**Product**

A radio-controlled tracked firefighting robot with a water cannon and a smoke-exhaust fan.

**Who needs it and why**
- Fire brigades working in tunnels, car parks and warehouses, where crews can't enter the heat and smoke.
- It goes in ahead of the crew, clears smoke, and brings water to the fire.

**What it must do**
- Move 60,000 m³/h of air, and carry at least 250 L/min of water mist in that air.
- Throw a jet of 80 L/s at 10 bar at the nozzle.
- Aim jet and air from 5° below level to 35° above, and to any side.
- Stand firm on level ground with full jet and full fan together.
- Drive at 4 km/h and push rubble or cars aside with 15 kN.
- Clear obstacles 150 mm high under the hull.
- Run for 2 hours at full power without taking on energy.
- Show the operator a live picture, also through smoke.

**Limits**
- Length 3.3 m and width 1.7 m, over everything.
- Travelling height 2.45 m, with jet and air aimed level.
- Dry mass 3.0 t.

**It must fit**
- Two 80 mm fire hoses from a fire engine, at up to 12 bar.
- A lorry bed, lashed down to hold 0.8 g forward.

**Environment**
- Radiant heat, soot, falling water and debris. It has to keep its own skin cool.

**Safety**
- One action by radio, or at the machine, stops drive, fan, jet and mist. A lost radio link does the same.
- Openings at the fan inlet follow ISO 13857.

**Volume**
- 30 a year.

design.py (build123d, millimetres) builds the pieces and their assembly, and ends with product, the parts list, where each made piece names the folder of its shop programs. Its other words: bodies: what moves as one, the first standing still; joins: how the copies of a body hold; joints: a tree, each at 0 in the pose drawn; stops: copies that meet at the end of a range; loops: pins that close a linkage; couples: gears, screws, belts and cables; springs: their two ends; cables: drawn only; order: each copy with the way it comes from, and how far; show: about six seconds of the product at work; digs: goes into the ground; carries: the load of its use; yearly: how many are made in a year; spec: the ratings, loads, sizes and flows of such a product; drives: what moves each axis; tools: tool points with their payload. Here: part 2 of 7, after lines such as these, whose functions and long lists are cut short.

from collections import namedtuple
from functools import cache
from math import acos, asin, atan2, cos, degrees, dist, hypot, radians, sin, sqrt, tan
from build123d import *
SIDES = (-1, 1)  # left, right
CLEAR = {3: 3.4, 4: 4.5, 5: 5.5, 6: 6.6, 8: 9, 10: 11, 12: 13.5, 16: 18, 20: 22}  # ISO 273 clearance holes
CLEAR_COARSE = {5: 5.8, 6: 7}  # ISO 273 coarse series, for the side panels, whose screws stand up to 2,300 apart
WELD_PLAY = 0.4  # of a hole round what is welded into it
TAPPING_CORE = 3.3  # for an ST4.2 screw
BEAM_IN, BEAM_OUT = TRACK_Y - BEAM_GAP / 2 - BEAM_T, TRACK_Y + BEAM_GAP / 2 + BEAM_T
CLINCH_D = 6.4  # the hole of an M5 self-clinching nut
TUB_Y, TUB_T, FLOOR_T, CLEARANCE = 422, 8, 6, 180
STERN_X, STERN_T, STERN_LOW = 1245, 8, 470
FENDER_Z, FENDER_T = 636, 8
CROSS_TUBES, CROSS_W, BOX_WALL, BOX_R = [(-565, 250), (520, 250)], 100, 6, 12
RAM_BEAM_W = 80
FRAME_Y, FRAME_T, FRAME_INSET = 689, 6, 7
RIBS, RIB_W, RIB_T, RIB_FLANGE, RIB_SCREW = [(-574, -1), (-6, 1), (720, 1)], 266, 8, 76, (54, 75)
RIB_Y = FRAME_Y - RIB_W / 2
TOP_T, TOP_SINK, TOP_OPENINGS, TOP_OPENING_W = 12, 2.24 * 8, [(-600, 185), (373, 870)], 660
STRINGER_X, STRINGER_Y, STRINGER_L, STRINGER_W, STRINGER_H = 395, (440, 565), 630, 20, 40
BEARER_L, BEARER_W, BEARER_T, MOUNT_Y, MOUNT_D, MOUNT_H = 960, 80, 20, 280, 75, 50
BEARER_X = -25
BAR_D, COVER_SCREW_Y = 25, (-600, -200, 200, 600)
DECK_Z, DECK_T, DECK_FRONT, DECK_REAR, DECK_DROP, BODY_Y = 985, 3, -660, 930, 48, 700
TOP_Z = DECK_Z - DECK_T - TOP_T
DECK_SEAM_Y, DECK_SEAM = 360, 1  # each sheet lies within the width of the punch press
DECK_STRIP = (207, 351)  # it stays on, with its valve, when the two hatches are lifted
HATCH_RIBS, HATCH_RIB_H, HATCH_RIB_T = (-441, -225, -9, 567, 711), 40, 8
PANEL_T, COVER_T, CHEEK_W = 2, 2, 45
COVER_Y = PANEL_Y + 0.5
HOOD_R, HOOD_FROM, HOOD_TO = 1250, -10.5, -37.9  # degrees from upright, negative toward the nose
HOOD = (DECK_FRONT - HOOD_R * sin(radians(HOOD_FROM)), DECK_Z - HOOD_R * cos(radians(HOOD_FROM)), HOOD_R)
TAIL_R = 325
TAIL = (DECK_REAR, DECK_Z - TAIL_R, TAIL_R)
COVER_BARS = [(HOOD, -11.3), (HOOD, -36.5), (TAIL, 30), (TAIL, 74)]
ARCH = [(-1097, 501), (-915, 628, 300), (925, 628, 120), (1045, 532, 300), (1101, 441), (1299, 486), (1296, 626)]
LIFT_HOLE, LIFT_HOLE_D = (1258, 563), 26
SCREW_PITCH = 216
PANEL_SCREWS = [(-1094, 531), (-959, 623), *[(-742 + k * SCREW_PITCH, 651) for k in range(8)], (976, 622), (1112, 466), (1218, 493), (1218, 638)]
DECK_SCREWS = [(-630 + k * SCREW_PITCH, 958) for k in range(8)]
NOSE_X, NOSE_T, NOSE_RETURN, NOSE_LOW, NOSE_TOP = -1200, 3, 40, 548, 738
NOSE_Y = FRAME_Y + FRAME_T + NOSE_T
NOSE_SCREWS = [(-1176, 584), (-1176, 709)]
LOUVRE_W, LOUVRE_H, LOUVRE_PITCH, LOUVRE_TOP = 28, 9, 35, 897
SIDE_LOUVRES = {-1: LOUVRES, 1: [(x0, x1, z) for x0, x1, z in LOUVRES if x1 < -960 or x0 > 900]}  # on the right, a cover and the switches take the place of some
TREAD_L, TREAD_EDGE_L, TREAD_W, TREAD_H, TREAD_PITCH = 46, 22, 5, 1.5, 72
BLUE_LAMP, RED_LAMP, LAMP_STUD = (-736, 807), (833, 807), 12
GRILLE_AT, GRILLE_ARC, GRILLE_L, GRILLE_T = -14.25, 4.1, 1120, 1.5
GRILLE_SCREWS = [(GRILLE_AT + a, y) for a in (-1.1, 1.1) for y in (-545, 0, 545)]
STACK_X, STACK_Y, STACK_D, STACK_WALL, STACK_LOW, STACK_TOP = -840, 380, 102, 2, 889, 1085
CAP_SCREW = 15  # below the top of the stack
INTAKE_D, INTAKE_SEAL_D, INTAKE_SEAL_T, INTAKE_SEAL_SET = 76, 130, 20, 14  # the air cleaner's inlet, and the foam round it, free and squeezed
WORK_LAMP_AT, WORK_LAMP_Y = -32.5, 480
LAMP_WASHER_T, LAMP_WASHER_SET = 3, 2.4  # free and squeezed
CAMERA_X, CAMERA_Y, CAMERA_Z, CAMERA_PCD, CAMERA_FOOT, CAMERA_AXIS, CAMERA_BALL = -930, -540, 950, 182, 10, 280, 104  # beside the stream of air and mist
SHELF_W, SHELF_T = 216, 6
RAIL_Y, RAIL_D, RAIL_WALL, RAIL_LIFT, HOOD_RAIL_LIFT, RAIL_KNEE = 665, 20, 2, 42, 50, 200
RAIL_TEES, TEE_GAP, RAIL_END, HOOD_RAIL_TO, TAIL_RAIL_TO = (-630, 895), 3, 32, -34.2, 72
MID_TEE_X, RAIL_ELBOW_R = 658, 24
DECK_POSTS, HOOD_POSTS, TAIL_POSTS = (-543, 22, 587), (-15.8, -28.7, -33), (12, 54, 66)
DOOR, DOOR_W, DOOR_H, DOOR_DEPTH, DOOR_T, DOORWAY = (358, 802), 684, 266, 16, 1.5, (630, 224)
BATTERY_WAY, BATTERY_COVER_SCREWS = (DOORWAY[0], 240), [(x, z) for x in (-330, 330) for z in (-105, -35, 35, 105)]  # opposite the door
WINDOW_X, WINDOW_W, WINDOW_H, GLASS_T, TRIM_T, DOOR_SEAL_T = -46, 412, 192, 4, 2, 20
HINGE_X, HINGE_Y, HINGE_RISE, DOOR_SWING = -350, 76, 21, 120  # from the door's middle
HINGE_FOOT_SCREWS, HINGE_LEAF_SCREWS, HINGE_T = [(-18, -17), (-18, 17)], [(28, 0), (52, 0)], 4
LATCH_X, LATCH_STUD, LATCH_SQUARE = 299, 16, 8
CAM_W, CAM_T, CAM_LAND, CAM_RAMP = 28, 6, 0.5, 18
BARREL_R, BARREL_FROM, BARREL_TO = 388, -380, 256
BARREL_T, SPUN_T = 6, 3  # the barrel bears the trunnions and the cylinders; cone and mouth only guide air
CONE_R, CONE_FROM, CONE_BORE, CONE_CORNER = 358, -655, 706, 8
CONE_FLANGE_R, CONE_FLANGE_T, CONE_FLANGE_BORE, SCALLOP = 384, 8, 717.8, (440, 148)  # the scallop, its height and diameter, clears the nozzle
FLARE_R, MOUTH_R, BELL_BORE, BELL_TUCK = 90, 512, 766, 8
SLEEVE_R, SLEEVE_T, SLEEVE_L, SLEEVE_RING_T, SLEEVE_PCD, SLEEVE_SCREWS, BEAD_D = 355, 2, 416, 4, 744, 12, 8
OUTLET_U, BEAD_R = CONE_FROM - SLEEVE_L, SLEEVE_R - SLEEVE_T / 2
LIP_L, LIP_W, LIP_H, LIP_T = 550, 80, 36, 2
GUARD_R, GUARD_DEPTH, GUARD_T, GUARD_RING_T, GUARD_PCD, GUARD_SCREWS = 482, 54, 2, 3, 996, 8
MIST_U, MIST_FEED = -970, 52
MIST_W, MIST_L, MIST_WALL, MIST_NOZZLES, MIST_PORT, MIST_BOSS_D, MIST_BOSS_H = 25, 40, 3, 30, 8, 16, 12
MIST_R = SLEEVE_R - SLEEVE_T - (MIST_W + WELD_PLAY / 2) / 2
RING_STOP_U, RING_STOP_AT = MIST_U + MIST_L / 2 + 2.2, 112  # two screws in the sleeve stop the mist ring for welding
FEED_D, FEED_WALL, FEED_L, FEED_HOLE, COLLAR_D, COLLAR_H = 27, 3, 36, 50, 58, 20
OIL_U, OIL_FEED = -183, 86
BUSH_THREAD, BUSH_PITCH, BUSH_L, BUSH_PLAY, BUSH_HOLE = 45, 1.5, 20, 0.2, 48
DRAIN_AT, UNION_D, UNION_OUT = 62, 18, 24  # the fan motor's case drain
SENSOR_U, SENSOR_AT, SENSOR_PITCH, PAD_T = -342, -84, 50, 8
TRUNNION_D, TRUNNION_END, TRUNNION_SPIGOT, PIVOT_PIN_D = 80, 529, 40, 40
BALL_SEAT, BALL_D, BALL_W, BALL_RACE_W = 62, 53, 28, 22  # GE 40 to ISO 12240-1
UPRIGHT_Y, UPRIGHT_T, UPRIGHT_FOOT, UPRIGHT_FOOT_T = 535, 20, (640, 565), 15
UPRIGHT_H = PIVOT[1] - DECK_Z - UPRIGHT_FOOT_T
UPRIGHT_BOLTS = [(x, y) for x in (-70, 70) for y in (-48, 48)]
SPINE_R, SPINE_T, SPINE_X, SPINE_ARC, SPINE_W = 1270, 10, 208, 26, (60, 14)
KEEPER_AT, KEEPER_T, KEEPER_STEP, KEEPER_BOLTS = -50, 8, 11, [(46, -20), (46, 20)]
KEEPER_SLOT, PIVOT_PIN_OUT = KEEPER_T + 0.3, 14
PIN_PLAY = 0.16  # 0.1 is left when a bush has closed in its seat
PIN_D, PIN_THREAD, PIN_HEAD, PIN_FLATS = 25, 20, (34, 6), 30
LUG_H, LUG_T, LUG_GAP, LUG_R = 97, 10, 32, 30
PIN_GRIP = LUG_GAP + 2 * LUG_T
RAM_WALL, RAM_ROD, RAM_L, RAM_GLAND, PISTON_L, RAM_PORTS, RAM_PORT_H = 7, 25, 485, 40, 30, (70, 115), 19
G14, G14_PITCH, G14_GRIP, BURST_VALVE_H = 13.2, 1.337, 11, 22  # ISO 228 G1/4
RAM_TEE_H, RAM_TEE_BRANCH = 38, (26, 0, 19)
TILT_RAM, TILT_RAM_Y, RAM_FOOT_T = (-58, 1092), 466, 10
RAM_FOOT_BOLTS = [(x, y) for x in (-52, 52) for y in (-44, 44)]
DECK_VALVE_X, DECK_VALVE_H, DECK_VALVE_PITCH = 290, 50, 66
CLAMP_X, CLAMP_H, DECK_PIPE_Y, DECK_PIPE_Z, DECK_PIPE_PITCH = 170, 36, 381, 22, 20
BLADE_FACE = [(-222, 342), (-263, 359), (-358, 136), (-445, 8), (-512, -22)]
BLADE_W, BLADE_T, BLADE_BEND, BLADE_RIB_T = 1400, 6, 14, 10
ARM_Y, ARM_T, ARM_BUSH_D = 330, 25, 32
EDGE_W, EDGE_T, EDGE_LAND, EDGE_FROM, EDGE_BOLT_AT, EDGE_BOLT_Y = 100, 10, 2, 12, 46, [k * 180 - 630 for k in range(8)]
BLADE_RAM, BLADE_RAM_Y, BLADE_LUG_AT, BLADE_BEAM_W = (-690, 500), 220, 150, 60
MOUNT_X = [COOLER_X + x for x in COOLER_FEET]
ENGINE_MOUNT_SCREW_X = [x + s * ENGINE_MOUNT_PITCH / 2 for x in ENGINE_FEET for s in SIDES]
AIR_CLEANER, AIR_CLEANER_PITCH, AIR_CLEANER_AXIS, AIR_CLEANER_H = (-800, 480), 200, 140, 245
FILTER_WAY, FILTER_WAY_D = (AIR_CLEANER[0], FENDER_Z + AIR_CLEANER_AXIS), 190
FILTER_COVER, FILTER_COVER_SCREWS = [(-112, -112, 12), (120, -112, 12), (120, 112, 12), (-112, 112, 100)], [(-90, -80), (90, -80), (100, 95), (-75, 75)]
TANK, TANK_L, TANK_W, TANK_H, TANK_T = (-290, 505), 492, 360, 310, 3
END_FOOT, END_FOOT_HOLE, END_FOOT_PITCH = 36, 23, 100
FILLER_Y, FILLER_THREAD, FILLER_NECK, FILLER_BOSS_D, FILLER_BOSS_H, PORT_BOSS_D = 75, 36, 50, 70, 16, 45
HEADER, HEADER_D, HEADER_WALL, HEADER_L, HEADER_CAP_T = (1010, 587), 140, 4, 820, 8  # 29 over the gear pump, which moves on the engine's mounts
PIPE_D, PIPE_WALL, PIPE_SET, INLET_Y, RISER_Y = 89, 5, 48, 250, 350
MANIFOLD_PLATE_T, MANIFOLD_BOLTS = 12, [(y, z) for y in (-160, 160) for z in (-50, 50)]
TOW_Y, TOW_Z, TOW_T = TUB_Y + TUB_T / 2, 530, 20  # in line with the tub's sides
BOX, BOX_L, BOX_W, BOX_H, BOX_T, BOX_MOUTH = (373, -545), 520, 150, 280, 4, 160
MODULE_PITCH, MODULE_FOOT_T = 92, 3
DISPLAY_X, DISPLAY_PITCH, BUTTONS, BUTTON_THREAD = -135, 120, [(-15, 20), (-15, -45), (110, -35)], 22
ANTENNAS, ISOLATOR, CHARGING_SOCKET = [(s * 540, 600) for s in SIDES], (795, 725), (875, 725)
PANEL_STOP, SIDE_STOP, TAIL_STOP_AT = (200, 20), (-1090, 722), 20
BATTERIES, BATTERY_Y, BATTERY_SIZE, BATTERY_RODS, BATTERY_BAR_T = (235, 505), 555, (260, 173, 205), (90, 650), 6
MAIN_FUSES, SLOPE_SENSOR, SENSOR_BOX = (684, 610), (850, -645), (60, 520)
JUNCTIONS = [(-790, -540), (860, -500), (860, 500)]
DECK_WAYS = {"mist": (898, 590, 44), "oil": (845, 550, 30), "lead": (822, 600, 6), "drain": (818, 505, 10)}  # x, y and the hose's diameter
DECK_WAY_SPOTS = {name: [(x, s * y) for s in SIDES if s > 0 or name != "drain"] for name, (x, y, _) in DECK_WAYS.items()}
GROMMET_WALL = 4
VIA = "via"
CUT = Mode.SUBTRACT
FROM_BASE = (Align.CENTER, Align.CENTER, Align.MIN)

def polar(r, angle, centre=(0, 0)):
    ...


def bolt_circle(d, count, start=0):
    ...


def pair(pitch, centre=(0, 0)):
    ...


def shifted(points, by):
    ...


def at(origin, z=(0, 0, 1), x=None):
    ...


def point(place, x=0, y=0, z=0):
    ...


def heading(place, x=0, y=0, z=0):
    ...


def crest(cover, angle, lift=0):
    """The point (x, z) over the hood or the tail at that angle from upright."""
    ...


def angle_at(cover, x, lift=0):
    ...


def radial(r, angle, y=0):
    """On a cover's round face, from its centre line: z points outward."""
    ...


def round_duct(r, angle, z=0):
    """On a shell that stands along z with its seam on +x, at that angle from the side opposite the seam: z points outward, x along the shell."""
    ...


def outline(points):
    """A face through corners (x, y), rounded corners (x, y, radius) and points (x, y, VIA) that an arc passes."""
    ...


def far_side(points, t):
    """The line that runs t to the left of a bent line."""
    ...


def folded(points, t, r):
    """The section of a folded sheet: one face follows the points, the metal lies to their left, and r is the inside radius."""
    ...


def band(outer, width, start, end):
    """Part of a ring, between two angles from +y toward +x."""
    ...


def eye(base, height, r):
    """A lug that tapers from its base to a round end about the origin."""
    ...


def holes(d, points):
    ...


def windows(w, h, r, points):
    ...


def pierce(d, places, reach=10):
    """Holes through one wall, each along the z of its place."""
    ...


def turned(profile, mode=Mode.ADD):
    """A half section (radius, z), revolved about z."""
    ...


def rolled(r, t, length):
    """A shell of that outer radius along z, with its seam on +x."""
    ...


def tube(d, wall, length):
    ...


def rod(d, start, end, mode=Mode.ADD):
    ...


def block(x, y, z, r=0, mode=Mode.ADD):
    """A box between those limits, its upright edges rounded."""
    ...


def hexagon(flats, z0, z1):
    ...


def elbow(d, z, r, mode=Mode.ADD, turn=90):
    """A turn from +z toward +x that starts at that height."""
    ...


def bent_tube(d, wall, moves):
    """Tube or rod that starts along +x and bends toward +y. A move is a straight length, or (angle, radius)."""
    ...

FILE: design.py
def make_stern_plate():
    with BuildPart() as stern:
        with BuildSketch():
            add(outline([(-FRAME_Y, STERN_LOW + 8), (-TUB_Y - TUB_T, STERN_LOW), (TUB_Y + TUB_T, STERN_LOW), (FRAME_Y, STERN_LOW + 8), (FRAME_Y, TAIL[1] - 1), (-FRAME_Y, TAIL[1] - 1)]))
            holes(PIPE_D + 5, pair(2 * INLET_Y, (0, HEADER[1])))
            holes(CLEAR[12], shifted(MANIFOLD_BOLTS, (0, HEADER[1])))
            holes(BUTTON_THREAD + 0.5, ANTENNAS)
        extrude(amount=STERN_T)
    return stern.part


def box_section(width, length):
    block((-width / 2, width / 2), (-width / 2, width / 2), (-length / 2, length / 2), BOX_R)
    inside = (BOX_WALL - width / 2, width / 2 - BOX_WALL)
    block(inside, inside, (-length / 2, length / 2), BOX_R - BOX_WALL, CUT)


def make_cross_tube():
    with BuildPart() as beam:
        box_section(CROSS_W, 2 * BEAM_IN)
    return beam.part


def make_ram_beam():
    with BuildPart() as beam:
        box_section(RAM_BEAM_W, 2 * TUB_Y)
    return beam.part


def make_engine_bearer():
    with BuildPart() as bearer:
        Box(BEARER_L, BEARER_W, BEARER_T, align=FROM_BASE)
        with Locations(*[(x - BEARER_X, 0) for x in MOUNT_X + ENGINE_MOUNT_SCREW_X]):
            Hole(12 / 2)
    return bearer.part


def end_feet(centre, length):
    """The bolts through the feet of a tank's or the control box's two ends."""
    return [(centre[0] + end * (length / 2 + END_FOOT_HOLE), centre[1] + s * END_FOOT_PITCH / 2) for end in SIDES for s in SIDES]


TANK_BOLTS = [p for s in SIDES for p in end_feet((TANK[0], s * TANK[1]), TANK_L)]
JUNCTION_SCREWS = [p for centre in JUNCTIONS for p in pair(MODULE_PITCH, centre)] + [(MAIN_FUSES[0], MAIN_FUSES[1] + s * MODULE_PITCH / 2) for s in SIDES]


def fender_features(side):
    low = FENDER_Z - FENDER_T
    section = folded([(-1090, 515), (-920, low), (975, low), (1098, 482), (STERN_X - 1, 512)], FENDER_T, 10)
    extrude(Plane.XZ.offset(-side * FRAME_Y) * section, FRAME_Y - TUB_Y - TUB_T, dir=(0, -side, 0))
    large = [*TANK_BOLTS, *end_feet(BOX, BOX_L), *pair(AIR_CLEANER_PITCH, AIR_CLEANER), *[(x, BATTERY_Y) for x in BATTERY_RODS]]
    for thread, spots in ((8, large), (4, JUNCTION_SCREWS)):
        pierce(thread, [(x, y, low) for x, y in spots if y * side > 0])


def make_left_fender():
    with BuildPart() as fender:
        fender_features(-1)
        pierce(5, [(x, y, FENDER_Z - FENDER_T) for x, y in pair(SENSOR_PITCH, SLOPE_SENSOR)])
    return fender.part


def make_right_fender():
    with BuildPart() as fender:
        fender_features(1)
    return fender.part


def make_sponson_rib():
    height = TOP_Z - FENDER_Z
    with BuildPart() as rib:
        extrude(Plane.XZ * folded([(RIB_FLANGE, height), (0, height), (0, 0)], RIB_T, 10), RIB_W / 2, both=True)
        with BuildSketch(Plane.YZ):
            with Locations((0, 150)):
                RectangleRounded(170, 200, 40)
        extrude(amount=RIB_T, mode=CUT)
        pierce(8, [(RIB_SCREW[0], s * RIB_SCREW[1], height) for s in SIDES])
    return rib.part


def body_side(front):
    """The body's outline from the side, a little inside hood, deck and tail."""
    lift = -FRAME_INSET
    start, end = -degrees(acos((DECK_Z + lift - HOOD[1]) / (HOOD_R + lift))), angle_at(HOOD, front, lift)
    tail = [crest(TAIL, 90, lift), (*crest(TAIL, 45, lift), VIA), crest(TAIL, 0, lift)]
    hood = [crest(HOOD, start, lift), (*crest(HOOD, (start + end) / 2, lift), VIA), crest(HOOD, end, lift)]
    chin = [(front, NOSE_LOW)] + [(NOSE_X + NOSE_RETURN + 2, NOSE_LOW)] * (front < NOSE_X + NOSE_RETURN)
    return outline([*chin, *ARCH, *tail, *hood])


def make_side_frame():
    with BuildPart() as frame:
        with BuildSketch():
            add(body_side(NOSE_X + 9))
            add(outline([(-1145, 595, 10), (-1020, 595, 10), (-930, 675, 10), (-620, 675, 20), (-620, 930, 20), (-740, 925, 10), (-950, 850, 10), (-1145, 725, 10)]), mode=CUT)
            add(outline([(765, 675, 20), (985, 665, 10), (1110, 540, 10), (1190, 540, 10), (1190, 740, 10), (1110, 870, 10), (950, 930, 10), (765, 930, 20)]), mode=CUT)
            windows(TANK_L, 255, 20, [(TANK[0], DOOR[1])])
            windows(*BATTERY_WAY, 0, [DOOR])
            holes(6, PANEL_SCREWS + DECK_SCREWS + NOSE_SCREWS + shifted(BATTERY_COVER_SCREWS, DOOR))
            holes(5, HINGE_SCREWS)
            holes(LIFT_HOLE_D, [LIFT_HOLE])
        extrude(amount=FRAME_T)
    return frame.part


HINGE_SCREWS = [p for s in SIDES for p in shifted(HINGE_FOOT_SCREWS, (DOOR[0] + HINGE_X, DOOR[1] + s * HINGE_Y))]
TOP_SCREWS = [(x + way * RIB_SCREW[0], s * RIB_Y + k * RIB_SCREW[1]) for s in SIDES for x, way in RIBS for k in SIDES]
UPRIGHT_SPOTS = [p for s in SIDES for p in shifted(UPRIGHT_BOLTS, (UPRIGHT_FOOT[0], s * UPRIGHT_FOOT[1]))]
RAM_FOOT_SPOTS = [p for s in SIDES for p in shifted(RAM_FOOT_BOLTS, (TILT_RAM[0], s * TILT_RAM_Y))]
DECK_VALVE_SPOTS = [(DECK_VALVE_X, s * DECK_VALVE_PITCH / 2) for s in SIDES]
CLAMP_SPOTS = [(CLAMP_X, s * DECK_PIPE_Y) for s in SIDES]
FILLERS = [(TANK[0], s * (TANK[1] + FILLER_Y)) for s in SIDES]
DECK_POST_SPOTS = [(x, s * RAIL_Y) for s in SIDES for x in DECK_POSTS]


def make_top_frame():
    with BuildPart() as frame:
        with BuildSketch():
            add(outline([(DECK_FRONT + 2, 1 - FRAME_Y, 5), (DECK_REAR + 10, 1 - FRAME_Y, 5), (DECK_REAR + 10, FRAME_Y - 1, 5), (DECK_FRONT + 2, FRAME_Y - 1, 5)]))
            for x0, x1 in TOP_OPENINGS:
                windows(x1 - x0, TOP_OPENING_W, 60, [((x0 + x1) / 2, 0)])
            holes(12, UPRIGHT_SPOTS + RAM_FOOT_SPOTS)
            holes(8, DECK_VALVE_SPOTS)
            holes(6, HATCH_SCREWS + CLAMP_SPOTS)
            holes(FILLER_NECK + 6, FILLERS)
            holes(40, [(DECK_VALVE_X, 0)])
            holes(16, DECK_POST_SPOTS)
            for name, (_, _, d) in DECK_WAYS.items():
                holes(d + 4 * GROMMET_WALL + 2, DECK_WAY_SPOTS[name])
        extrude(amount=TOP_T)
        with Locations(*[(x, y, TOP_T) for x, y in TOP_SCREWS]):
            CounterSinkHole(CLEAR[8] / 2, TOP_SINK / 2, counter_sink_angle=90)
    return frame.part


def make_stringer():  # carries an upright's moment to the ribs
    with BuildPart() as stringer:
        Box(STRINGER_L, STRINGER_W, STRINGER_H, align=FROM_BASE)
    return stringer.part


def make_cover_bar():
    with BuildPart() as bar:
        rod(BAR_D, (0, -FRAME_Y, 0), (0, FRAME_Y, 0))
        pierce(6, [(0, y, 0) for y in COVER_SCREW_Y], BAR_D)
    return bar.part


# ---------------------------------------------------------------- body


def louvre(length, way):
    """The hood of a louvre that opens downward and stands out toward way along z."""
    x, y, h = length / 2, LOUVRE_W / 2, way * LOUVRE_H
    a, b, c, d, e, f = (-x, -y, 0), (x, -y, 0), (x, y, 0), (-x, y, 0), (LOUVRE_H - x, -y, h), (x - LOUVRE_H, -y, h)
    return Solid(Shell([Face(Wire.make_polygon(corners)) for corners in ((a, d, c, b), (a, b, f, e), (b, c, f), (c, d, e, f), (d, a, e))])).fix()


def side_panel_blank(side):
    with BuildSketch(mode=Mode.PRIVATE) as blank:
        add(body_side(NOSE_X + NOSE_RETURN + 2))
        holes(CLEAR_COARSE[6], PANEL_SCREWS + DECK_SCREWS)
        holes(LAMP_STUD + 0.5, [RED_LAMP] + [BLUE_LAMP] * (side < 0))
        holes(LIFT_HOLE_D, [LIFT_HOLE])
        if side < 0:
            windows(*DOORWAY, 0, [DOOR])
            holes(CLEAR_COARSE[5], HINGE_SCREWS)
        else:
            holes(BUTTON_THREAD + 0.5, [ISOLATOR, CHARGING_SOCKET, SIDE_STOP])
            windows(*BATTERY_WAY, 0, [DOOR])
            holes(CLEAR_COARSE[6], shifted(BATTERY_COVER_SCREWS, DOOR))
            add(outline(shifted(bolt_circle(FILTER_WAY_D / cos(radians(22.5)), 8, 22.5), FILTER_WAY)), mode=CUT)
            holes(CLINCH_D, shifted(FILTER_COVER_SCREWS, FILTER_WAY))
    return blank.sketch


def side_panel_features(side):
    outside = PANEL_T if side < 0 else 0
    extrude(side_panel_blank(side), PANEL_T)
    for face, mode in ((outside, Mode.ADD), (PANEL_T - outside, CUT)):
        add([Pos((x0 + x1) / 2, z, face) * louvre(x1 - x0, -side) for x0, x1, z in SIDE_LOUVRES[side]], mode=mode)


def make_left_side_panel():
    with BuildPart() as panel:
        side_panel_features(-1)
    return panel.part


def make_right_side_panel():
    with BuildPart() as panel:
        side_panel_features(1)
    return panel.part


def make_battery_cover():  # batteries and main fuses lie behind it
    with BuildPart() as cover:
        with BuildSketch():
            RectangleRounded(DOOR_W, DOOR_H, 10)
            holes(CLEAR[6], BATTERY_COVER_SCREWS)
        extrude(amount=PANEL_T)
    return cover.part


def make_filter_cover():  # the air cleaner's element comes out here
    with BuildPart() as cover:
        with BuildSketch():
            add(outline(FILTER_COVER))
            holes(CLEAR[5], FILTER_COVER_SCREWS)
            holes(LAMP_STUD + 0.5, [Vector(BLUE_LAMP) - Vector(FILTER_WAY)])
        extrude(amount=PANEL_T)
    return cover.part


def make_clinch_nut():
    with BuildPart() as nut:
        turned([(2.5, -0.9), (CLINCH_D / 2, -0.9), (CLINCH_D / 2, 0), (4.35, 0), (4.35, 2), (2.5, 2)])
    return nut.part


HATCH_SCREWS = [((DECK_FRONT + DECK_REAR) / 2 + k * TREAD_PITCH, s * (DECK_SEAM_Y - 15)) for s in SIDES for k in (-10, -5, 0, 2, 4, 10)]
HATCH_LANE = [s * (DECK_SEAM_Y - DECK_SEAM) for s in SIDES]
DECK_FIELDS = {  # the limits in x and y of each sheet
    "left": ((DECK_FRONT - 1, DECK_REAR), (-BODY_Y - 5, -DECK_SEAM_Y)),
    "right": ((DECK_FRONT - 1, DECK_REAR), (DECK_SEAM_Y, BODY_Y + 5)),
    "front": ((DECK_FRONT - 1, DECK_STRIP[0] - DECK_SEAM), HATCH_LANE),
    "middle": (DECK_STRIP, HATCH_LANE),
    "rear": ((DECK_STRIP[1] + DECK_SEAM, DECK_REAR), HATCH_LANE),
}


def deck_blank(field):
    low = DECK_Z - DECK_DROP
    with BuildPart(mode=Mode.PRIVATE) as deck:
        extrude(Plane.YZ.offset(DECK_FRONT) * folded([(BODY_Y, low), (BODY_Y, DECK_Z), (-BODY_Y, DECK_Z), (-BODY_Y, low)], DECK_T, 4), DECK_REAR - DECK_FRONT - 0.5)
        block(*DECK_FIELDS[field], (0, 2 * DECK_Z), mode=Mode.INTERSECT)
        for d, spots in ((CLEAR[12], UPRIGHT_SPOTS + RAM_FOOT_SPOTS), (CLEAR[8], DECK_VALVE_SPOTS), (FILLER_NECK + 2, FILLERS), (40, [(DECK_VALVE_X, 0)]), (CLEAR[6], DECK_POST_SPOTS + HATCH_SCREWS + CLAMP_SPOTS)):
            pierce(d, [(x, y, DECK_Z) for x, y in spots])
        for name, (_, _, d) in DECK_WAYS.items():
            pierce(d + 2 * GROMMET_WALL, [(x, y, DECK_Z) for x, y in DECK_WAY_SPOTS[name]])
        pierce(CLEAR[6], [at((x, s * BODY_Y, z), (0, s, 0)) for s in SIDES for x, z in DECK_SCREWS])
    return deck.part


def tread_bars(field):
    """Length and place of each raised bar; the deck stays flat under all that stands on it."""
    pads = [(*UPRIGHT_FOOT, 140, 95), (TILT_RAM[0], TILT_RAM_Y, 100, 90), (*FILLERS[1], 75, 75), (DECK_VALVE_X, 0, 75, 75), (CLAMP_X, DECK_PIPE_Y, 40, 40), *[(x, y, d / 2 + 36, d / 2 + 36) for x, y, d in DECK_WAYS.values()]]
    bars = []
    for i in range(22):
        for j in range(18):
            x, y = (DECK_FRONT + DECK_REAR) / 2 + (i - 10.5) * TREAD_PITCH, (j - 8.5) * TREAD_PITCH
            if not any(abs(x - px) < dx and abs(abs(y) - py) < dy for px, py, dx, dy in pads):
                bars.append((TREAD_L, Pos(x, y, DECK_Z) * Rot(0, 0, 45 if (i + j) % 2 else -45)))
    for s in SIDES:
        for k in range(42):
            if k % 6:
                spot = (DECK_SCREWS[0][0] + k * SCREW_PITCH / 6, s * BODY_Y, DECK_Z - DECK_DROP + 18)
                bars.append((TREAD_EDGE_L, at(spot, (0, s, 0), (1, 0, 1 if k % 2 else -1))))
    return [(length, place) for length, place in bars if all(low < v < high for v, (low, high) in zip(place.position, DECK_FIELDS[field]))]

@cache
def tread_bar(length):
    return Solid.make_loft([Wire.make_rect(length + 2 * TREAD_H, TREAD_W + 2 * TREAD_H), Wire.make_rect(length, TREAD_W, Plane.XY.offset(TREAD_H))], ruled=True)


def deck_features(field):
    add(deck_blank(field))
    for depth, mode in ((0, Mode.ADD), (DECK_T, CUT)):
        add([place * Pos(0, 0, -depth) * tread_bar(length) for length, place in tread_bars(field)], clean=False, mode=mode)


def make_left_deck_sheet():
    with BuildPart() as deck:
        deck_features("left")
    return deck.part


def make_right_deck_sheet():
    with BuildPart() as deck:
        deck_features("right")
    return deck.part


def make_front_hatch():
    with BuildPart() as hatch:
        deck_features("front")
    return hatch.part


def make_deck_strip():
    with BuildPart() as strip:
        deck_features("middle")
    return strip.part


def make_hatch_rib():
    with BuildPart() as rib:
        block((4 - TOP_OPENING_W / 2, TOP_OPENING_W / 2 - 4), (-HATCH_RIB_H, 0), (0, HATCH_RIB_T))
        chamfer(rib.edges().filter_by(Axis.Z).group_by(Axis.Y)[0], HATCH_RIB_H / 2)
    return rib.part


def make_rear_hatch():
    with BuildPart() as hatch:
        deck_features("rear")
    return hatch.part


def make_nose_plate():
    y, back = NOSE_Y, NOSE_X + NOSE_RETURN
    with BuildPart() as nose:
        extrude(Pos(0, 0, NOSE_LOW) * folded([(back, y), (NOSE_X, y), (NOSE_X, -y), (back, -y)], NOSE_T, 3), NOSE_TOP - NOSE_LOW)
        with BuildSketch(Plane.YZ.offset(NOSE_X)):  # air slots, and room for the blade's rods
            with Locations((0, 665)):
                with GridLocations(200, 28, 6, 4):
                    SlotOverall(175, 12)
            with Locations((0, NOSE_LOW)):
                RectangleRounded(800, 90, 20)
        extrude(amount=NOSE_T, mode=CUT)
        pierce(CLEAR[6], [at((x, s * y, z), (0, s, 0)) for s in SIDES for x, z in NOSE_SCREWS])
    return nose.part


def cover_screws(cover):
    return [radial(cover[2], angle, y) for which, angle in COVER_BARS if which == cover for y in COVER_SCREW_Y]


def make_hood():
    ends = [angle_at(HOOD, STACK_X - STACK_D / 2, -COVER_T), angle_at(HOOD, STACK_X + STACK_D / 2)]
    with BuildPart() as hood:
        extrude(Plane.XZ * band(HOOD_R, COVER_T, HOOD_FROM - 0.05, HOOD_TO), COVER_Y, both=True)
        pierce(CLEAR[6], cover_screws(HOOD) + [radial(HOOD_R, a, s * RAIL_Y) for s in SIDES for a in HOOD_POSTS])
        pierce(TAPPING_CORE, [radial(HOOD_R, a, y) for a, y in GRILLE_SCREWS])
        pierce(LAMP_STUD + 0.5, [radial(HOOD_R, WORK_LAMP_AT, s * WORK_LAMP_Y) for s in SIDES])
        pierce(50, [radial(HOOD_R, angle_at(HOOD, CAMERA_X), CAMERA_Y)])
        with Locations(*[radial(HOOD_R, GRILLE_AT, s * 272) for s in SIDES]):
            Box(68, 504, 20, mode=CUT)
        with BuildSketch(radial(HOOD_R, sum(ends) / 2, STACK_Y)):
            SlotOverall(HOOD_R * radians(ends[1] - ends[0]) + WELD_PLAY, STACK_D + WELD_PLAY / 4)
        extrude(amount=10, both=True, mode=CUT)
    return hood.part


def make_hood_cheek():
    with BuildPart() as cheek:
        with BuildSketch():
            add(band(HOOD_R, CHEEK_W, HOOD_FROM, HOOD_TO))
            with Locations((DECK_FRONT - 1 - HOOD[0], NOSE_TOP + 2 - HOOD[1])):
                Rectangle(HOOD_R, HOOD_R, align=(Align.MAX, Align.MIN), mode=Mode.INTERSECT)
        extrude(amount=COVER_T)
    return cheek.part


def make_hood_grille():
    with BuildPart() as grille:
        extrude(Plane.XZ * band(HOOD_R + GRILLE_T, GRILLE_T, GRILLE_AT - GRILLE_ARC / 2, GRILLE_AT + GRILLE_ARC / 2), GRILLE_L / 2, both=True)
        pierce(CLEAR[4], [radial(HOOD_R, a, y) for a, y in GRILLE_SCREWS])
        with Locations(*[radial(HOOD_R, GRILLE_AT + (row - 1.5) * 0.75, s * (84 + 125 * k)) for row in range(4) for s in SIDES for k in range(4)]):
            Box(11, 115, 10, mode=CUT)
    return grille.part


SHELF_BACK = -degrees(acos((CAMERA_Z - SHELF_T - HOOD[1]) / HOOD_R))
SHELF_FRONT = angle_at(HOOD, CAMERA_X - SHELF_W / 2 + SHELF_T)


def make_camera_shelf():
    back, low = crest(HOOD, SHELF_BACK)[0] - CAMERA_X, crest(HOOD, SHELF_FRONT)[1] - CAMERA_Z
    with BuildPart() as shelf:
        extrude(Plane.XZ * folded([(back, 0), (-SHELF_W / 2, 0), (-SHELF_W / 2, low)], SHELF_T, 8), SHELF_W / 2, both=True)
        pierce(6, bolt_circle(CAMERA_PCD, 4, 45))
        pierce(40, [(0, 0)])
    return shelf.part


def make_shelf_cheek():
    back, middle, front = (Vector(crest(HOOD, a)) - Vector(CAMERA_X, CAMERA_Z) for a in (SHELF_BACK - 0.6, (SHELF_BACK + SHELF_FRONT) / 2, SHELF_FRONT))
    with BuildPart() as cheek:
        extrude(outline([(back.X, -SHELF_T), (front.X, -SHELF_T, 8), (front.X, front.Y), (middle.X, middle.Y, VIA), (back.X, back.Y)]), COVER_T)
    return cheek.part


CAP_SCREWS = [at((0, s * STACK_D / 2, STACK_TOP - STACK_LOW - CAP_SCREW), (0, s, 0)) for s in SIDES]


def make_intake_stack():
    with BuildPart() as stack:
        tube(STACK_D, STACK_WALL, STACK_TOP - STACK_LOW)
        pierce(TAPPING_CORE, CAP_SCREWS)
    return stack.part


def make_stack_foot():  # closes the stack down to the air cleaner's inlet, and lands on its seal as the hood goes on
    with BuildPart() as foot:
        tube(INTAKE_SEAL_D, (INTAKE_SEAL_D - INTAKE_D) / 2, STACK_WALL)
    return foot.part


def make_intake_seal():
    with BuildPart() as seal:
        tube(INTAKE_SEAL_D, (INTAKE_SEAL_D - INTAKE_D) / 2, INTAKE_SEAL_T)
    return seal.part


def make_tail():
    riser = (angle_at(TAIL, HEADER[0] - PIPE_D / 2) + angle_at(TAIL, HEADER[0] + PIPE_D / 2)) / 2
    feed = TAIL_RAIL_TO + degrees(asin((RAIL_END + TEE_GAP + RAIL_ELBOW_R) / TAIL_R))
    with BuildPart() as tail:
        extrude(Plane.XZ * band(TAIL_R, COVER_T, 0, 90), COVER_Y, both=True)
        pierce(CLEAR[6], cover_screws(TAIL) + [radial(TAIL_R, a, s * RAIL_Y) for s in SIDES for a in TAIL_POSTS])
        pierce(PIPE_D + 9, [radial(TAIL_R, riser, s * RISER_Y) for s in SIDES])
        pierce(BUTTON_THREAD + 0.5, [radial(TAIL_R, TAIL_STOP_AT)])
        pierce(RAIL_D + 6, [radial(TAIL_R, feed, s * RAIL_Y) for s in SIDES])
        with Locations(*[radial(TAIL_R, a, y) for a in range(40, 66, 5) for y in range(-540, 541, 180)]):  # cooling air outlet
            Box(18, 160, 10, mode=CUT)
    return tail.part


def make_tail_cheek():
    with BuildPart() as cheek:
        extrude(band(TAIL_R, CHEEK_W, 0, 90), COVER_T)
    return cheek.part


KNEE_ANGLE = degrees(acos((DECK_Z + RAIL_LIFT - RAIL_KNEE - HOOD[1]) / (HOOD_R + HOOD_RAIL_LIFT - RAIL_KNEE)))
KNEE_X = crest(HOOD, -KNEE_ANGLE, HOOD_RAIL_LIFT - RAIL_KNEE)[0]
HOOD_RAIL_MOVES = [RAIL_TEES[0] - TEE_GAP - KNEE_X, (KNEE_ANGLE, RAIL_KNEE), (-HOOD_RAIL_TO - KNEE_ANGLE, HOOD_R + HOOD_RAIL_LIFT), RAIL_END]
TAIL_RAIL_MOVES = [DECK_REAR - RAIL_TEES[1] - TEE_GAP, (TAIL_RAIL_TO, TAIL_R + RAIL_LIFT), RAIL_END]
DECK_RAIL_L = RAIL_TEES[1] - RAIL_TEES[0] - 2 * TEE_GAP
RAIL_OUTLET = at((RAIL_D / 2, 0, MID_TEE_X - RAIL_TEES[0] - TEE_GAP), (1, 0, 0))


def make_deck_rail():  # the rails are the spray pipes that cool the robot
    with BuildPart() as rail:
        tube(RAIL_D, RAIL_WALL, DECK_RAIL_L)
        pierce(5, [RAIL_OUTLET], 5)
    return rail.part


def make_hood_rail():
    with BuildPart() as rail:
        bent_tube(RAIL_D, RAIL_WALL, HOOD_RAIL_MOVES)
    return rail.part


def make_tail_rail():
    with BuildPart() as rail:
        bent_tube(RAIL_D, RAIL_WALL, TAIL_RAIL_MOVES)
    return rail.part


def post_section(lift):
    top = lift - RAIL_D / 2
    return [(3, 0), (10.5, 0), (11, 0.5), (11, 14), (7, top - 6), (7, top), (0, top), (0, 17.5), (2.5, 16), (2.5, 13), (3, 13)]


def make_rail_post():
    with BuildPart() as post:
        turned(post_section(RAIL_LIFT))
    return post.part


def make_hood_post():
    with BuildPart() as post:
        turned(post_section(HOOD_RAIL_LIFT))
    return post.part


def make_spray_tee():
    with BuildPart() as tee:
        turned([(0, -22), (15, -22, 2), (15, -10), (13, -9), (13, 9), (15, 10), (15, 22, 2), (0, 22)])
        rod(16, (0, 0, 0), (28, 0, 0))
        Hole(RAIL_D / 2)
        rod(4, (0, 0, 0), (28, 0, 0), CUT)
    return tee.part


def make_spray_cap():
    with BuildPart() as cap:
        turned([(RAIL_D / 2, -18), (14, -18), (14, 4), (8, 12), (1.5, 12), (1.5, 0), (RAIL_D / 2, 0)])
    return cap.part


def make_rail_elbow():
    top = TEE_GAP + RAIL_ELBOW_R
    with BuildPart() as fitting:
        for d, mode in ((RAIL_D, Mode.ADD), (RAIL_D - 2 * RAIL_WALL, CUT)):
            elbow(d, TEE_GAP, RAIL_ELBOW_R, mode)
            rod(d, (RAIL_ELBOW_R, 0, top), (70, 0, top), mode)
        turned([(RAIL_D / 2, -20), (15, -20, 2), (15, TEE_GAP, 2), (8, TEE_GAP), (8, 0), (RAIL_D / 2, 0)])
    return fitting.part


def make_door():
    x, y, relief = DOOR_W / 2, DOOR_H / 2, 2 * DOOR_T + 1
    with BuildPart() as door:
        extrude(Plane.XZ * folded([(x, 2), (x, DOOR_DEPTH), (-x, DOOR_DEPTH), (-x, 2)], DOOR_T, DOOR_T), y - relief, both=True)
        extrude(Plane.YZ * folded([(y, 2), (y, DOOR_DEPTH), (-y, DOOR_DEPTH), (-y, 2)], DOOR_T, DOOR_T), x - relief, both=True)
        with BuildSketch():
            with Locations((WINDOW_X, 0)):
                RectangleRounded(WINDOW_W, WINDOW_H, 4)
        extrude(amount=DOOR_DEPTH, mode=CUT)
        pierce(CLEAR[5], [(HINGE_X + dx, s * HINGE_Y + dy, DOOR_DEPTH) for s in SIDES for dx, dy in HINGE_LEAF_SCREWS])
        pierce(LATCH_STUD + 0.4, [(LATCH_X, 0, DOOR_DEPTH)])
    return door.part


def make_door_seal():
    with BuildPart() as seal:
        with BuildSketch():
            RectangleRounded(DOOR_W - 8, DOOR_H - 8, 5)
            windows(DOOR_W - 28, DOOR_H - 32, 3, [(0, 0)])
        extrude(amount=DOOR_SEAL_T)
    return seal.part


def make_window_trim():
    with BuildPart() as trim:
        with BuildSketch():
            RectangleRounded(WINDOW_W + 16, WINDOW_H + 16, 8)
            windows(WINDOW_W - 2, WINDOW_H - 2, 4, [(0, 0)])
        extrude(amount=TRIM_T)
    return trim.part


def make_window_glass():
    with BuildPart() as glass:
        Box(WINDOW_W + 24, WINDOW_H + 24, GLASS_T, align=FROM_BASE)
    return glass.part


def hinge_leaf_plan():
    return outline([(0, -11), (14, -11), (20, -17, 6), (74, -5, 3), (74, 5, 3), (20, 17, 6), (14, 11), (0, 11)])


def make_hinge_foot():
    with BuildPart() as foot:
        extrude(Pos(0, 0, -HINGE_RISE) * outline([(6, -22, 3), (-16, -31, 10), (-34, -12, 10), (-34, 12, 10), (-16, 31, 10), (6, 22, 3)]), HINGE_T)
        block((-10, 6), (-20, 20), (-HINGE_RISE, 0))
        rod(12, (0, -20, 0), (0, 20, 0))
        block((-6.5, 7), (-11.1, 11.1), (-6.5, 7), mode=CUT)
        lift = DOOR_DEPTH + HINGE_T - HINGE_RISE
        heel = [polar(lift, DOOR_SWING + 90, polar(r, DOOR_SWING)) for r in (7.5, 13)]  # the leaf lands here when the door is open
        extrude(Plane.XZ * outline([(-10, -1), (-6.5, -1), (-6.5, 4), *heel, (-10, heel[1][1])]), 11.1, both=True)
        rod(5, (0, -20, 0), (0, 20, 0))
        pierce(CLEAR[5], [(x, y, -HINGE_RISE) for x, y in HINGE_FOOT_SCREWS])
    return foot.part


def make_hinge_leaf():
    with BuildPart() as leaf:
        extrude(Pos(0, 0, DOOR_DEPTH - HINGE_RISE) * hinge_leaf_plan(), HINGE_T)
        rod(11.8, (0, -11, 0), (0, 11, 0))
        rod(5.1, (0, -11, 0), (0, 11, 0), CUT)
        pierce(CLEAR[5], HINGE_LEAF_SCREWS)
    return leaf.part


LATCH_REACH = DOOR_DEPTH + PANEL_T + FRAME_T


def make_latch_housing():
    with BuildPart() as housing:
        turned([(6.05, -14), (LATCH_STUD / 2, -14), (LATCH_STUD / 2, 0), (14, 0), (13, 4), (6.05, 4)])
    return housing.part


def make_latch_handle():
    with BuildPart() as handle:
        with BuildSketch(Plane.XY.offset(4.05)):
            SlotOverall(96, 26, rotation=90)
        extrude(amount=12)
        fillet(handle.edges().group_by(Axis.Z)[-1], 5)
        rod(12, (0, 0, 5), (0, 0, -LATCH_REACH))
        with Locations((0, 0, 0.2 - LATCH_REACH - CAM_T)):
            Box(LATCH_SQUARE, LATCH_SQUARE, CAM_T, align=FROM_BASE)
        pierce(5, [(0, 0, -LATCH_REACH)])
    return handle.part


def make_latch_cam():
    with BuildPart() as cam:
        with BuildSketch():
            add(outline([(-10, -CAM_W / 2, 6), (34, -CAM_W / 2, 3), (34, CAM_W / 2, 3), (-10, CAM_W / 2, 6)]))
            windows(LATCH_SQUARE + 0.2, LATCH_SQUARE + 0.2, 0, [(0, 0)])
        extrude(amount=CAM_T)
        ramp = [(CAM_W / 2, CAM_LAND), (CAM_W / 2, CAM_T), (CAM_W / 2 - (CAM_T - CAM_LAND) / tan(radians(CAM_RAMP)), CAM_T)]
        extrude(Plane.YZ * outline(ramp), 2 * CAM_W, both=True, mode=CUT)  # it draws the door onto its seal
    return cam.part


def lamp_stud():
    rod(LAMP_STUD, (0, 0, 0), (0, 0, -14))


def make_side_lamp():
    with BuildPart() as lamp:
        block((-47, 47), (-40, 40), (0, 6), 6)
        block((-43, 43), (-36, 36), (6, 22), 8)
        fillet(lamp.edges().group_by(Axis.Z)[-1], 5)
        lamp_stud()
    return lamp.part


def make_lamp_washer():
    with BuildPart() as washer:
        tube(2 * LAMP_STUD, LAMP_STUD / 2, LAMP_WASHER_T)
    return washer.part


def make_work_lamp():
    level = Rot(0, -WORK_LAMP_AT, 0)
    bowl = outline([(0, -38), (30, -38, 8), (44, 0), (56, 14), (56, 50, 4), (49, 50), (49, 46), (25, 51, VIA), (0, 52.5)])
    with BuildPart() as lamp:
        axis = level * at((0, 0, 96), (-1, 0, 0), (0, 0, 1))
        revolve(axis * (Plane.XZ * bowl), Axis(axis.position, heading(axis, z=1)))
        turned([(0, 0), (24, 0), (24, 6), (16, 24), (0, 24)])
        rod(26, (0, 0, 16), point(level, -10, 0, 70))
        lamp_stud()
    return lamp.part


def make_rain_cap():
    r = STACK_D / 2
    with BuildPart() as cap:
        turned([(r, -32), (r + 3, -32), (r + 3, 40), (90, 32), (94, 18), (98, 18), (96, 46, 14), (60, 58), (0, 60), (0, 56), (r - 3, 54), (r - 3, 0), (r, 0)])
        with Locations((0, 0, 26)):
            with PolarLocations(r, 6):
                Box(24, 40, 20, mode=CUT)
        pierce(CLEAR[4], [at((0, s * r, -CAP_SCREW), (0, s, 0)) for s in SIDES])
    return cap.part


def make_camera_base():
    with BuildPart() as base:
        turned([(0, 0), (103, 0), (103, CAMERA_FOOT, 3), (82, CAMERA_FOOT), (74, 62), (30, 62), (30, 100), (0, 100)])
        pierce(CLEAR[6], bolt_circle(CAMERA_PCD, 4, 45), CAMERA_FOOT)
    return base.part


def make_camera_yoke():
    with BuildPart() as yoke:
        turned([(30.05, 62.1), (76, 62.1), (76, 80, 4), (68, 84), (78, 150, VIA), (98, 222), (102, 224), (102, 232), (0, 232), (0, 100.1), (30.05, 100.1)])
        extrude(Plane.XZ * outline([(-110, 140), (-10, 240), (-110, 240)]), 110, both=True, mode=CUT)
        with Locations((0, 0, CAMERA_AXIS)):
            Sphere(CAMERA_BALL + 3, mode=CUT)
        for s in SIDES:
            with BuildSketch(Plane.XZ.offset(s * 82)):
                with Locations((0, CAMERA_AXIS)):
                    Circle(40)
                with Locations((0, CAMERA_AXIS - 60)):
                    SlotOverall(170, 56, rotation=90)
            extrude(amount=s * 24)
            rod(50, (0, s * 60, CAMERA_AXIS - 117), (0, s * 90, CAMERA_AXIS - 117))
            rod(30, (0, s * 60, CAMERA_AXIS), (0, s * 90, CAMERA_AXIS))
            rod(62, (0, s * 100, CAMERA_AXIS), (0, s * 110, CAMERA_AXIS))
    return yoke.part


def make_camera_head():
    with BuildPart() as head:
        Sphere(CAMERA_BALL)
        block((-92, CAMERA_BALL + 1), (-81.9, 81.9), (-CAMERA_BALL - 1, CAMERA_BALL + 1), mode=Mode.INTERSECT)
        for s in SIDES:
            rod(30.1, (0, s * 59, 0), (0, s * 90, 0), CUT)
            rod(38, (-86, s * 22, 0), (-100, s * 22, 0), CUT)  # daylight and thermal lenses
    return head.part


# ---------------------------------------------------------------- blade, uprights and cylinders

BLADE_BACK = far_side(BLADE_FACE, BLADE_T)


def on_blade(facet, along, y=0, behind=0):
    """On a flat of the blade, from its upper corner: x runs down the flat, z out of its back."""
    (x0, z0), (x1, z1) = BLADE_FACE[facet : facet + 2]
    return at((x0, y, z0), (z0 - z1, 0, x1 - x0), (x1 - x0, 0, z1 - z0)) * Pos(along, 0, behind)


def make_blade_plate():
    with BuildPart() as plate:
        extrude(Plane.XZ * folded(BLADE_FACE, BLADE_T, BLADE_BEND), BLADE_W / 2, both=True)
        pierce(CLEAR[12], [on_blade(3, EDGE_BOLT_AT, y) for y in EDGE_BOLT_Y])
    return plate.part


# Ribs and arms back the blade right down to its edge.
BLADE_TOE = [*[(*p, BLADE_BEND + BLADE_T) for p in BLADE_BACK[2:4]], BLADE_BACK[4], (-472, -46, 10)]


def make_blade_rib():
    with BuildPart() as rib:
        extrude(outline([BLADE_BACK[0], (*BLADE_BACK[1], BLADE_BEND), *BLADE_TOE, (-405, 25, 60), (-295, 170, 100)]), BLADE_RIB_T)
    return rib.part


def make_blade_gusset():
    heel, root = (point(on_blade(1, BLADE_LUG_AT + BLADE_BEAM_W / 2, behind=BLADE_T + depth)) for depth in (BLADE_BEAM_W - BOX_R, 0))
    with BuildPart() as gusset:
        extrude(outline([(root.X, root.Z), *BLADE_TOE, (-335, 80, 100), (heel.X, heel.Z)]), BLADE_RIB_T)
    return gusset.part


def make_blade_beam():  # takes the cylinders' pull to the arms
    with BuildPart() as beam:
        box_section(BLADE_BEAM_W, 2 * ARM_Y - ARM_T)
    return beam.part


def make_blade_lug():
    with BuildPart() as lug:
        with BuildSketch():
            add(eye(110, LUG_H, LUG_R))
            windows(BLADE_BEAM_W + WELD_PLAY, 2 * BLADE_BEAM_W, BOX_R, [(0, -LUG_H)])
            holes(PIN_D, [(0, 0)])
        extrude(amount=LUG_T)
    return lug.part


def make_blade_arm():
    top = point(on_blade(1, 60, behind=BLADE_T))
    with BuildPart() as arm:
        with BuildSketch():
            root = [(top.X, top.Z), *BLADE_TOE, (-368, 53, 40)]
            add(outline([*root, polar(36, -105), (*polar(36, -15), VIA), polar(36, 72), (-225, 114, 30), (-250, 290, 10)]))
            holes(ARM_BUSH_D, [(0, 0)])
            holes(52, [(-281, 112)])
        extrude(amount=ARM_T)
    return arm.part


def make_arm_bush():
    end, r = LUG_GAP / 2 - 0.5, (ARM_BUSH_D + 0.05) / 2
    with BuildPart() as bush:
        half = [(PIN_D / 2, end - 0.5), (PIN_D / 2 + 0.5, end), (r - 0.5, end), (r, end - 1.5)]
        turned(half + [(x, -z) for x, z in reversed(half)])
    return bush.part


def make_wear_edge():
    with BuildPart() as edge:
        block((EDGE_FROM, EDGE_FROM + EDGE_W), (-BLADE_W / 2, BLADE_W / 2), (0, EDGE_T))
        chamfer(edge.edges().filter_by(Axis.Y).group_by(Axis.X)[-1].sort_by(Axis.Z)[-1], EDGE_T - EDGE_LAND)
        with Locations(*[(EDGE_BOLT_AT, y) for y in EDGE_BOLT_Y]):
            Hole(CLEAR[12] / 2)
    return edge.part


def make_lug():
    with BuildPart() as lug:
        extrude(eye(80, LUG_H, LUG_R), LUG_T)
        Hole(PIN_D / 2)
    return lug.part


def make_tow_eye():
    with BuildPart() as lug:
        extrude(eye(90, 50, 36), TOW_T)
        Hole(18)
    return lug.part


def make_clevis_pin():
    r, (head, high), thread = (PIN_D - PIN_PLAY) / 2, PIN_HEAD, PIN_THREAD / 2
    shank = [(r, 0), (r, 1.5 - PIN_GRIP), (r - 1, 0.5 - PIN_GRIP), (8, 0.5 - PIN_GRIP), (8, -PIN_GRIP - 4.5), (thread, -PIN_GRIP - 4.5), (thread, -PIN_GRIP - 22), (thread - 2, -PIN_GRIP - 24)]
    with BuildPart() as pin:
        turned([(0, high), (head / 2 - 1, high), (head / 2, high - 1), (head / 2, 0), *shank, (0, -PIN_GRIP - 24)])
        Box(2 * head, PIN_FLATS, 4 * PIN_GRIP, mode=Mode.INTERSECT)
    return pin.part


def ram_ports(size):
    return [across(-size.bore / 2 - RAM_WALL - RAM_PORT_H, 0, z, -1) for z in RAM_PORTS]


def make_cylinder_barrel(size):
    end, gland, r = RAM_L, RAM_L - RAM_GLAND, size.bore / 2 + RAM_WALL
    with BuildPart() as barrel:
        turned([(0, 36), (r, 36, 4), (r, end, 3), (0, end)])
        rod(52, (0, -15.5, 0), (0, 15.5, 0))
        block((-18, 18), (-15.5, 15.5), (0, 40))
        for z in (*RAM_PORTS, gland):
            rod(20, (0, 0, z), (-r - RAM_PORT_H, 0, z))
        rod(10, (-r - 9, 0, RAM_PORTS[1]), (-r - 9, 0, gland))  # steel line to the rod end
        rod(PIN_D, (0, -20, 0), (0, 20, 0), CUT)
        rod(size.bore, (0, 0, gland - PISTON_L - size.stroke), (0, 0, gland), CUT)
        rod(RAM_ROD + 0.1, (0, 0, gland), (0, 0, end), CUT)
        pierce(G14, ram_ports(size), G14_GRIP + 2)
    return barrel.part


def make_cylinder_rod(size):
    piston = RAM_L - RAM_GLAND - size.shut - size.stroke
    with BuildPart() as ram:
        rod(RAM_ROD, (0, 0, 0), (0, 0, piston))
        rod(size.bore - 0.1, (0, 0, piston), (0, 0, piston - PISTON_L))
        rod(52, (0, -15.5, 0), (0, 15.5, 0))
        rod(PIN_D, (0, -20, 0), (0, 20, 0), CUT)
    return ram.part


def make_burst_valve():  # shuts the port if its hose fails
    with BuildPart() as valve:
        hexagon(19, 0, BURST_VALVE_H)
        rod(G14, (0, 0, 0), (0, 0, -G14_GRIP))
        pierce(G14, [(0, 0, BURST_VALVE_H)], G14_GRIP + 1)
        Hole(2.5)
    return valve.part


def make_ram_fitting(tee):  # a tee or an elbow in a burst valve's mouth; its branch points to the other blade cylinder
    fork = (0, 0, RAM_TEE_BRANCH[2])
    with BuildPart() as fitting:
        hexagon(19, 0, RAM_TEE_H if tee else fork[2] + 10)
        rod(G14, (0, 0, 0), (0, 0, -G14_GRIP))
        rod(14, fork, RAM_TEE_BRANCH)
        rod(6, (0, 0, -G14_GRIP), (0, 0, RAM_TEE_H if tee else fork[2] + 4), CUT)
        rod(5, fork, RAM_TEE_BRANCH, CUT)
    return fitting.part


def make_pipe_clamp():
    with BuildPart() as clamp:
        block((-15, 15), (-19, 19), (0, CLAMP_H), 3)
        pierce(12, [across(0, s * DECK_PIPE_PITCH / 2, DECK_PIPE_Z) for s in SIDES], 15)
        Hole(CLEAR[6] / 2)
    return clamp.part


def make_cylinder_foot():
    with BuildPart() as foot:
        with BuildSketch():
            RectangleRounded(144, 128, 10)
            holes(CLEAR[12], RAM_FOOT_BOLTS)
        extrude(amount=RAM_FOOT_T)
    return foot.part


def make_upright():
    with BuildPart() as upright:
        with BuildSketch():
            head = [polar(38, 48), (*polar(38, 130), VIA), polar(38, 212)]
            add(outline([*head, (110, -350, VIA), (131, -UPRIGHT_H), (271, -UPRIGHT_H), (240, -340, VIA)]))
            holes(PIVOT_PIN_D, [(0, 0)])
            holes(10, [point(Rot(0, 0, KEEPER_AT), *p) for p in KEEPER_BOLTS])
        extrude(amount=UPRIGHT_T)
    return upright.part


def make_left_upright_spine():
    chord = 2 * SPINE_R * sin(radians(SPINE_ARC / 2))
    with BuildPart() as spine:
        extrude(band(SPINE_R, SPINE_T, 90 - SPINE_ARC, 90), SPINE_W[0])
        split(bisect_by=Plane((SPINE_R, 0, SPINE_W[0]), z_dir=(*polar(SPINE_W[0] - SPINE_W[1], 90 + SPINE_ARC / 2), chord)), keep=Keep.BOTTOM)
    return spine.part


def make_right_upright_spine():
    with BuildPart() as spine:
        add(make_left_upright_spine())
        mirror(about=Plane.XZ, mode=Mode.REPLACE)
    return spine.part


def make_upright_foot():
    with BuildPart() as foot:
        with BuildSketch():
            RectangleRounded(226, 138, 10)
            holes(CLEAR[12], UPRIGHT_BOLTS)
        extrude(amount=UPRIGHT_FOOT_T)
    return foot.part


def make_pivot_pin():
    r, inner = (PIVOT_PIN_D - PIN_PLAY / 2) / 2, TRUNNION_END - BALL_W - 4 - UPRIGHT_Y - UPRIGHT_T
    with BuildPart() as pin:
        turned([(0, inner), (r - 1, inner), (r, inner + 2), (r, PIVOT_PIN_OUT - 1), (r - 1, PIVOT_PIN_OUT), (0, PIVOT_PIN_OUT)])
        block((KEEPER_STEP, PIVOT_PIN_D), (-PIVOT_PIN_D, PIVOT_PIN_D), (0, KEEPER_SLOT), mode=CUT)  # for an axle keeper to DIN 15058
    return pin.part


def make_keeper_plate():
    with BuildPart() as keeper:
        block((KEEPER_STEP, 62), (-35, 35), (0, KEEPER_T), 4)
        with Locations(*KEEPER_BOLTS):
            Hole(CLEAR[10] / 2)
    return keeper.part


def make_counterbalance_valve():
    with BuildPart() as valve:
        block((-42, 42), (-45, 45), (0, DECK_VALVE_H), 4)
        for s in SIDES:
            rod(24, (42, s * 18, 28), (58, s * 18, 28))
            for x in (-22, 22):
                rod(20, (x, 0, DECK_PIPE_Z), (x, s * 62, DECK_PIPE_Z))
        pierce(CLEAR[8], [(0, y) for _, y in DECK_VALVE_SPOTS], DECK_VALVE_H)
    return valve.part


# ---------------------------------------------------------------- duct, fan and monitor


def make_barrel():
    with BuildPart() as barrel:
        rolled(BARREL_R, BARREL_T, BARREL_TO - BARREL_FROM)
        pierce(BUSH_HOLE, [round_duct(BARREL_R, s * OIL_FEED, OIL_U - BARREL_FROM) for s in SIDES])
        pierce(TRUNNION_SPIGOT + WELD_PLAY, [round_duct(BARREL_R, s * 90, -BARREL_FROM) for s in SIDES])
        pierce(UNION_D + WELD_PLAY, [round_duct(BARREL_R, DRAIN_AT, OIL_U - BARREL_FROM)])
    return barrel.part


def spun_cone(small, large, length, t, corner):
    """A cone as it is spun, with a rim of its flat bottom."""
    with BuildPart(mode=Mode.PRIVATE) as shell:
        revolve(Plane.XZ * folded([(small - 3 * corner, 0), (small, 0), (large, length)], t, corner), Axis.Z)
    return shell.part


def cone_shell():
    return spun_cone(CONE_R, BARREL_R, BARREL_FROM - CONE_FROM - 0.35, SPUN_T, CONE_CORNER)


def make_barrel_cone():
    with BuildPart() as cone:
        add(cone_shell())
        Hole(CONE_BORE / 2)
    return cone.part


SLEEVE_SPOTS = bolt_circle(SLEEVE_PCD, SLEEVE_SCREWS, 180 / SLEEVE_SCREWS)


def duct_flange(bore, screw, t):
    """It lies outside the duct, so the air meets no step."""
    with BuildSketch() as ring:
        Circle(CONE_FLANGE_R)
        holes(bore, [(0, 0)])
        holes(screw, SLEEVE_SPOTS)
        holes(SCALLOP[1], [(-SCALLOP[0], 0)])
    extrude(ring.sketch, t)


def make_cone_flange():
    with BuildPart() as flange:
        duct_flange(CONE_FLANGE_BORE, 6, CONE_FLANGE_T)
    return flange.part


def bell_shell():
    """The flare as it is spun; its small end is tucked in, and leaves a groove for the weld to the barrel."""
    flare, tuck = (BARREL_R + FLARE_R, 0), (BARREL_R - SPUN_T - BELL_TUCK, 0)
    outside, inside = ([polar(small, -90, tuck), (*polar(small, -45, tuck), VIA), polar(r, 180, flare), (*polar(r, 135, flare), VIA), polar(r, 90, flare), (MOUTH_R, r)]
                       for r, small in ((FLARE_R, BELL_TUCK + SPUN_T), (FLARE_R + SPUN_T, BELL_TUCK)))
    with BuildPart(mode=Mode.PRIVATE) as shell:
        turned(outside + inside[::-1])
    return shell.part


def make_bell_mouth():
    with BuildPart() as mouth:
        add(bell_shell())
        Hole(BELL_BORE / 2)
        pierce(CLEAR[6], [(x, y, FLARE_R) for x, y in bolt_circle(GUARD_PCD, GUARD_SCREWS, 180 / GUARD_SCREWS)])
    return mouth.part

def make_outlet_sleeve():
    with BuildPart() as sleeve:
        rolled(SLEEVE_R, SLEEVE_T, SLEEVE_L)
        pierce(FEED_HOLE, [round_duct(SLEEVE_R, s * MIST_FEED, MIST_U - OUTLET_U) for s in SIDES])  # the torch reaches the mist ring through these
        pierce(TAPPING_CORE, [round_duct(SLEEVE_R, s * RING_STOP_AT, RING_STOP_U - OUTLET_U) for s in SIDES])
    return sleeve.part


def make_sleeve_ring():
    with BuildPart() as ring:
        duct_flange(2 * SLEEVE_R + WELD_PLAY, CLEAR[6], SLEEVE_RING_T)
    return ring.part


def make_outlet_bead():
    with BuildPart() as bead:
        Torus(BEAD_R, BEAD_D / 2)
    return bead.part


def make_outlet_lip():
    y = LIP_W / 2
    with BuildPart() as lip:
        extrude(Plane.YZ.offset(-SLEEVE_RING_T) * folded([(-y, 0), (-y, -LIP_H), (y, -LIP_H), (y, 0)], LIP_T, 3), SLEEVE_RING_T - LIP_L)
        chamfer(lip.edges().filter_by(Axis.Y).group_by(Axis.X)[0].group_by(Axis.Z)[-1], 14)
        block((-SLEEVE_L - BEAD_D - 1, 1 - SLEEVE_L), (-y, y), (-4, 0), mode=CUT)  # clears the bead
    return lip.part


LIP_TOP = -sqrt(SLEEVE_R**2 - (LIP_W / 2 - LIP_T) ** 2)
MIST_SPOTS = bolt_circle(2 * MIST_R, MIST_NOZZLES, 180 / MIST_NOZZLES)
MIST_INLETS = [round_duct(MIST_R + MIST_W / 2, s * MIST_FEED) * Rot(0, 0, 90) for s in SIDES]
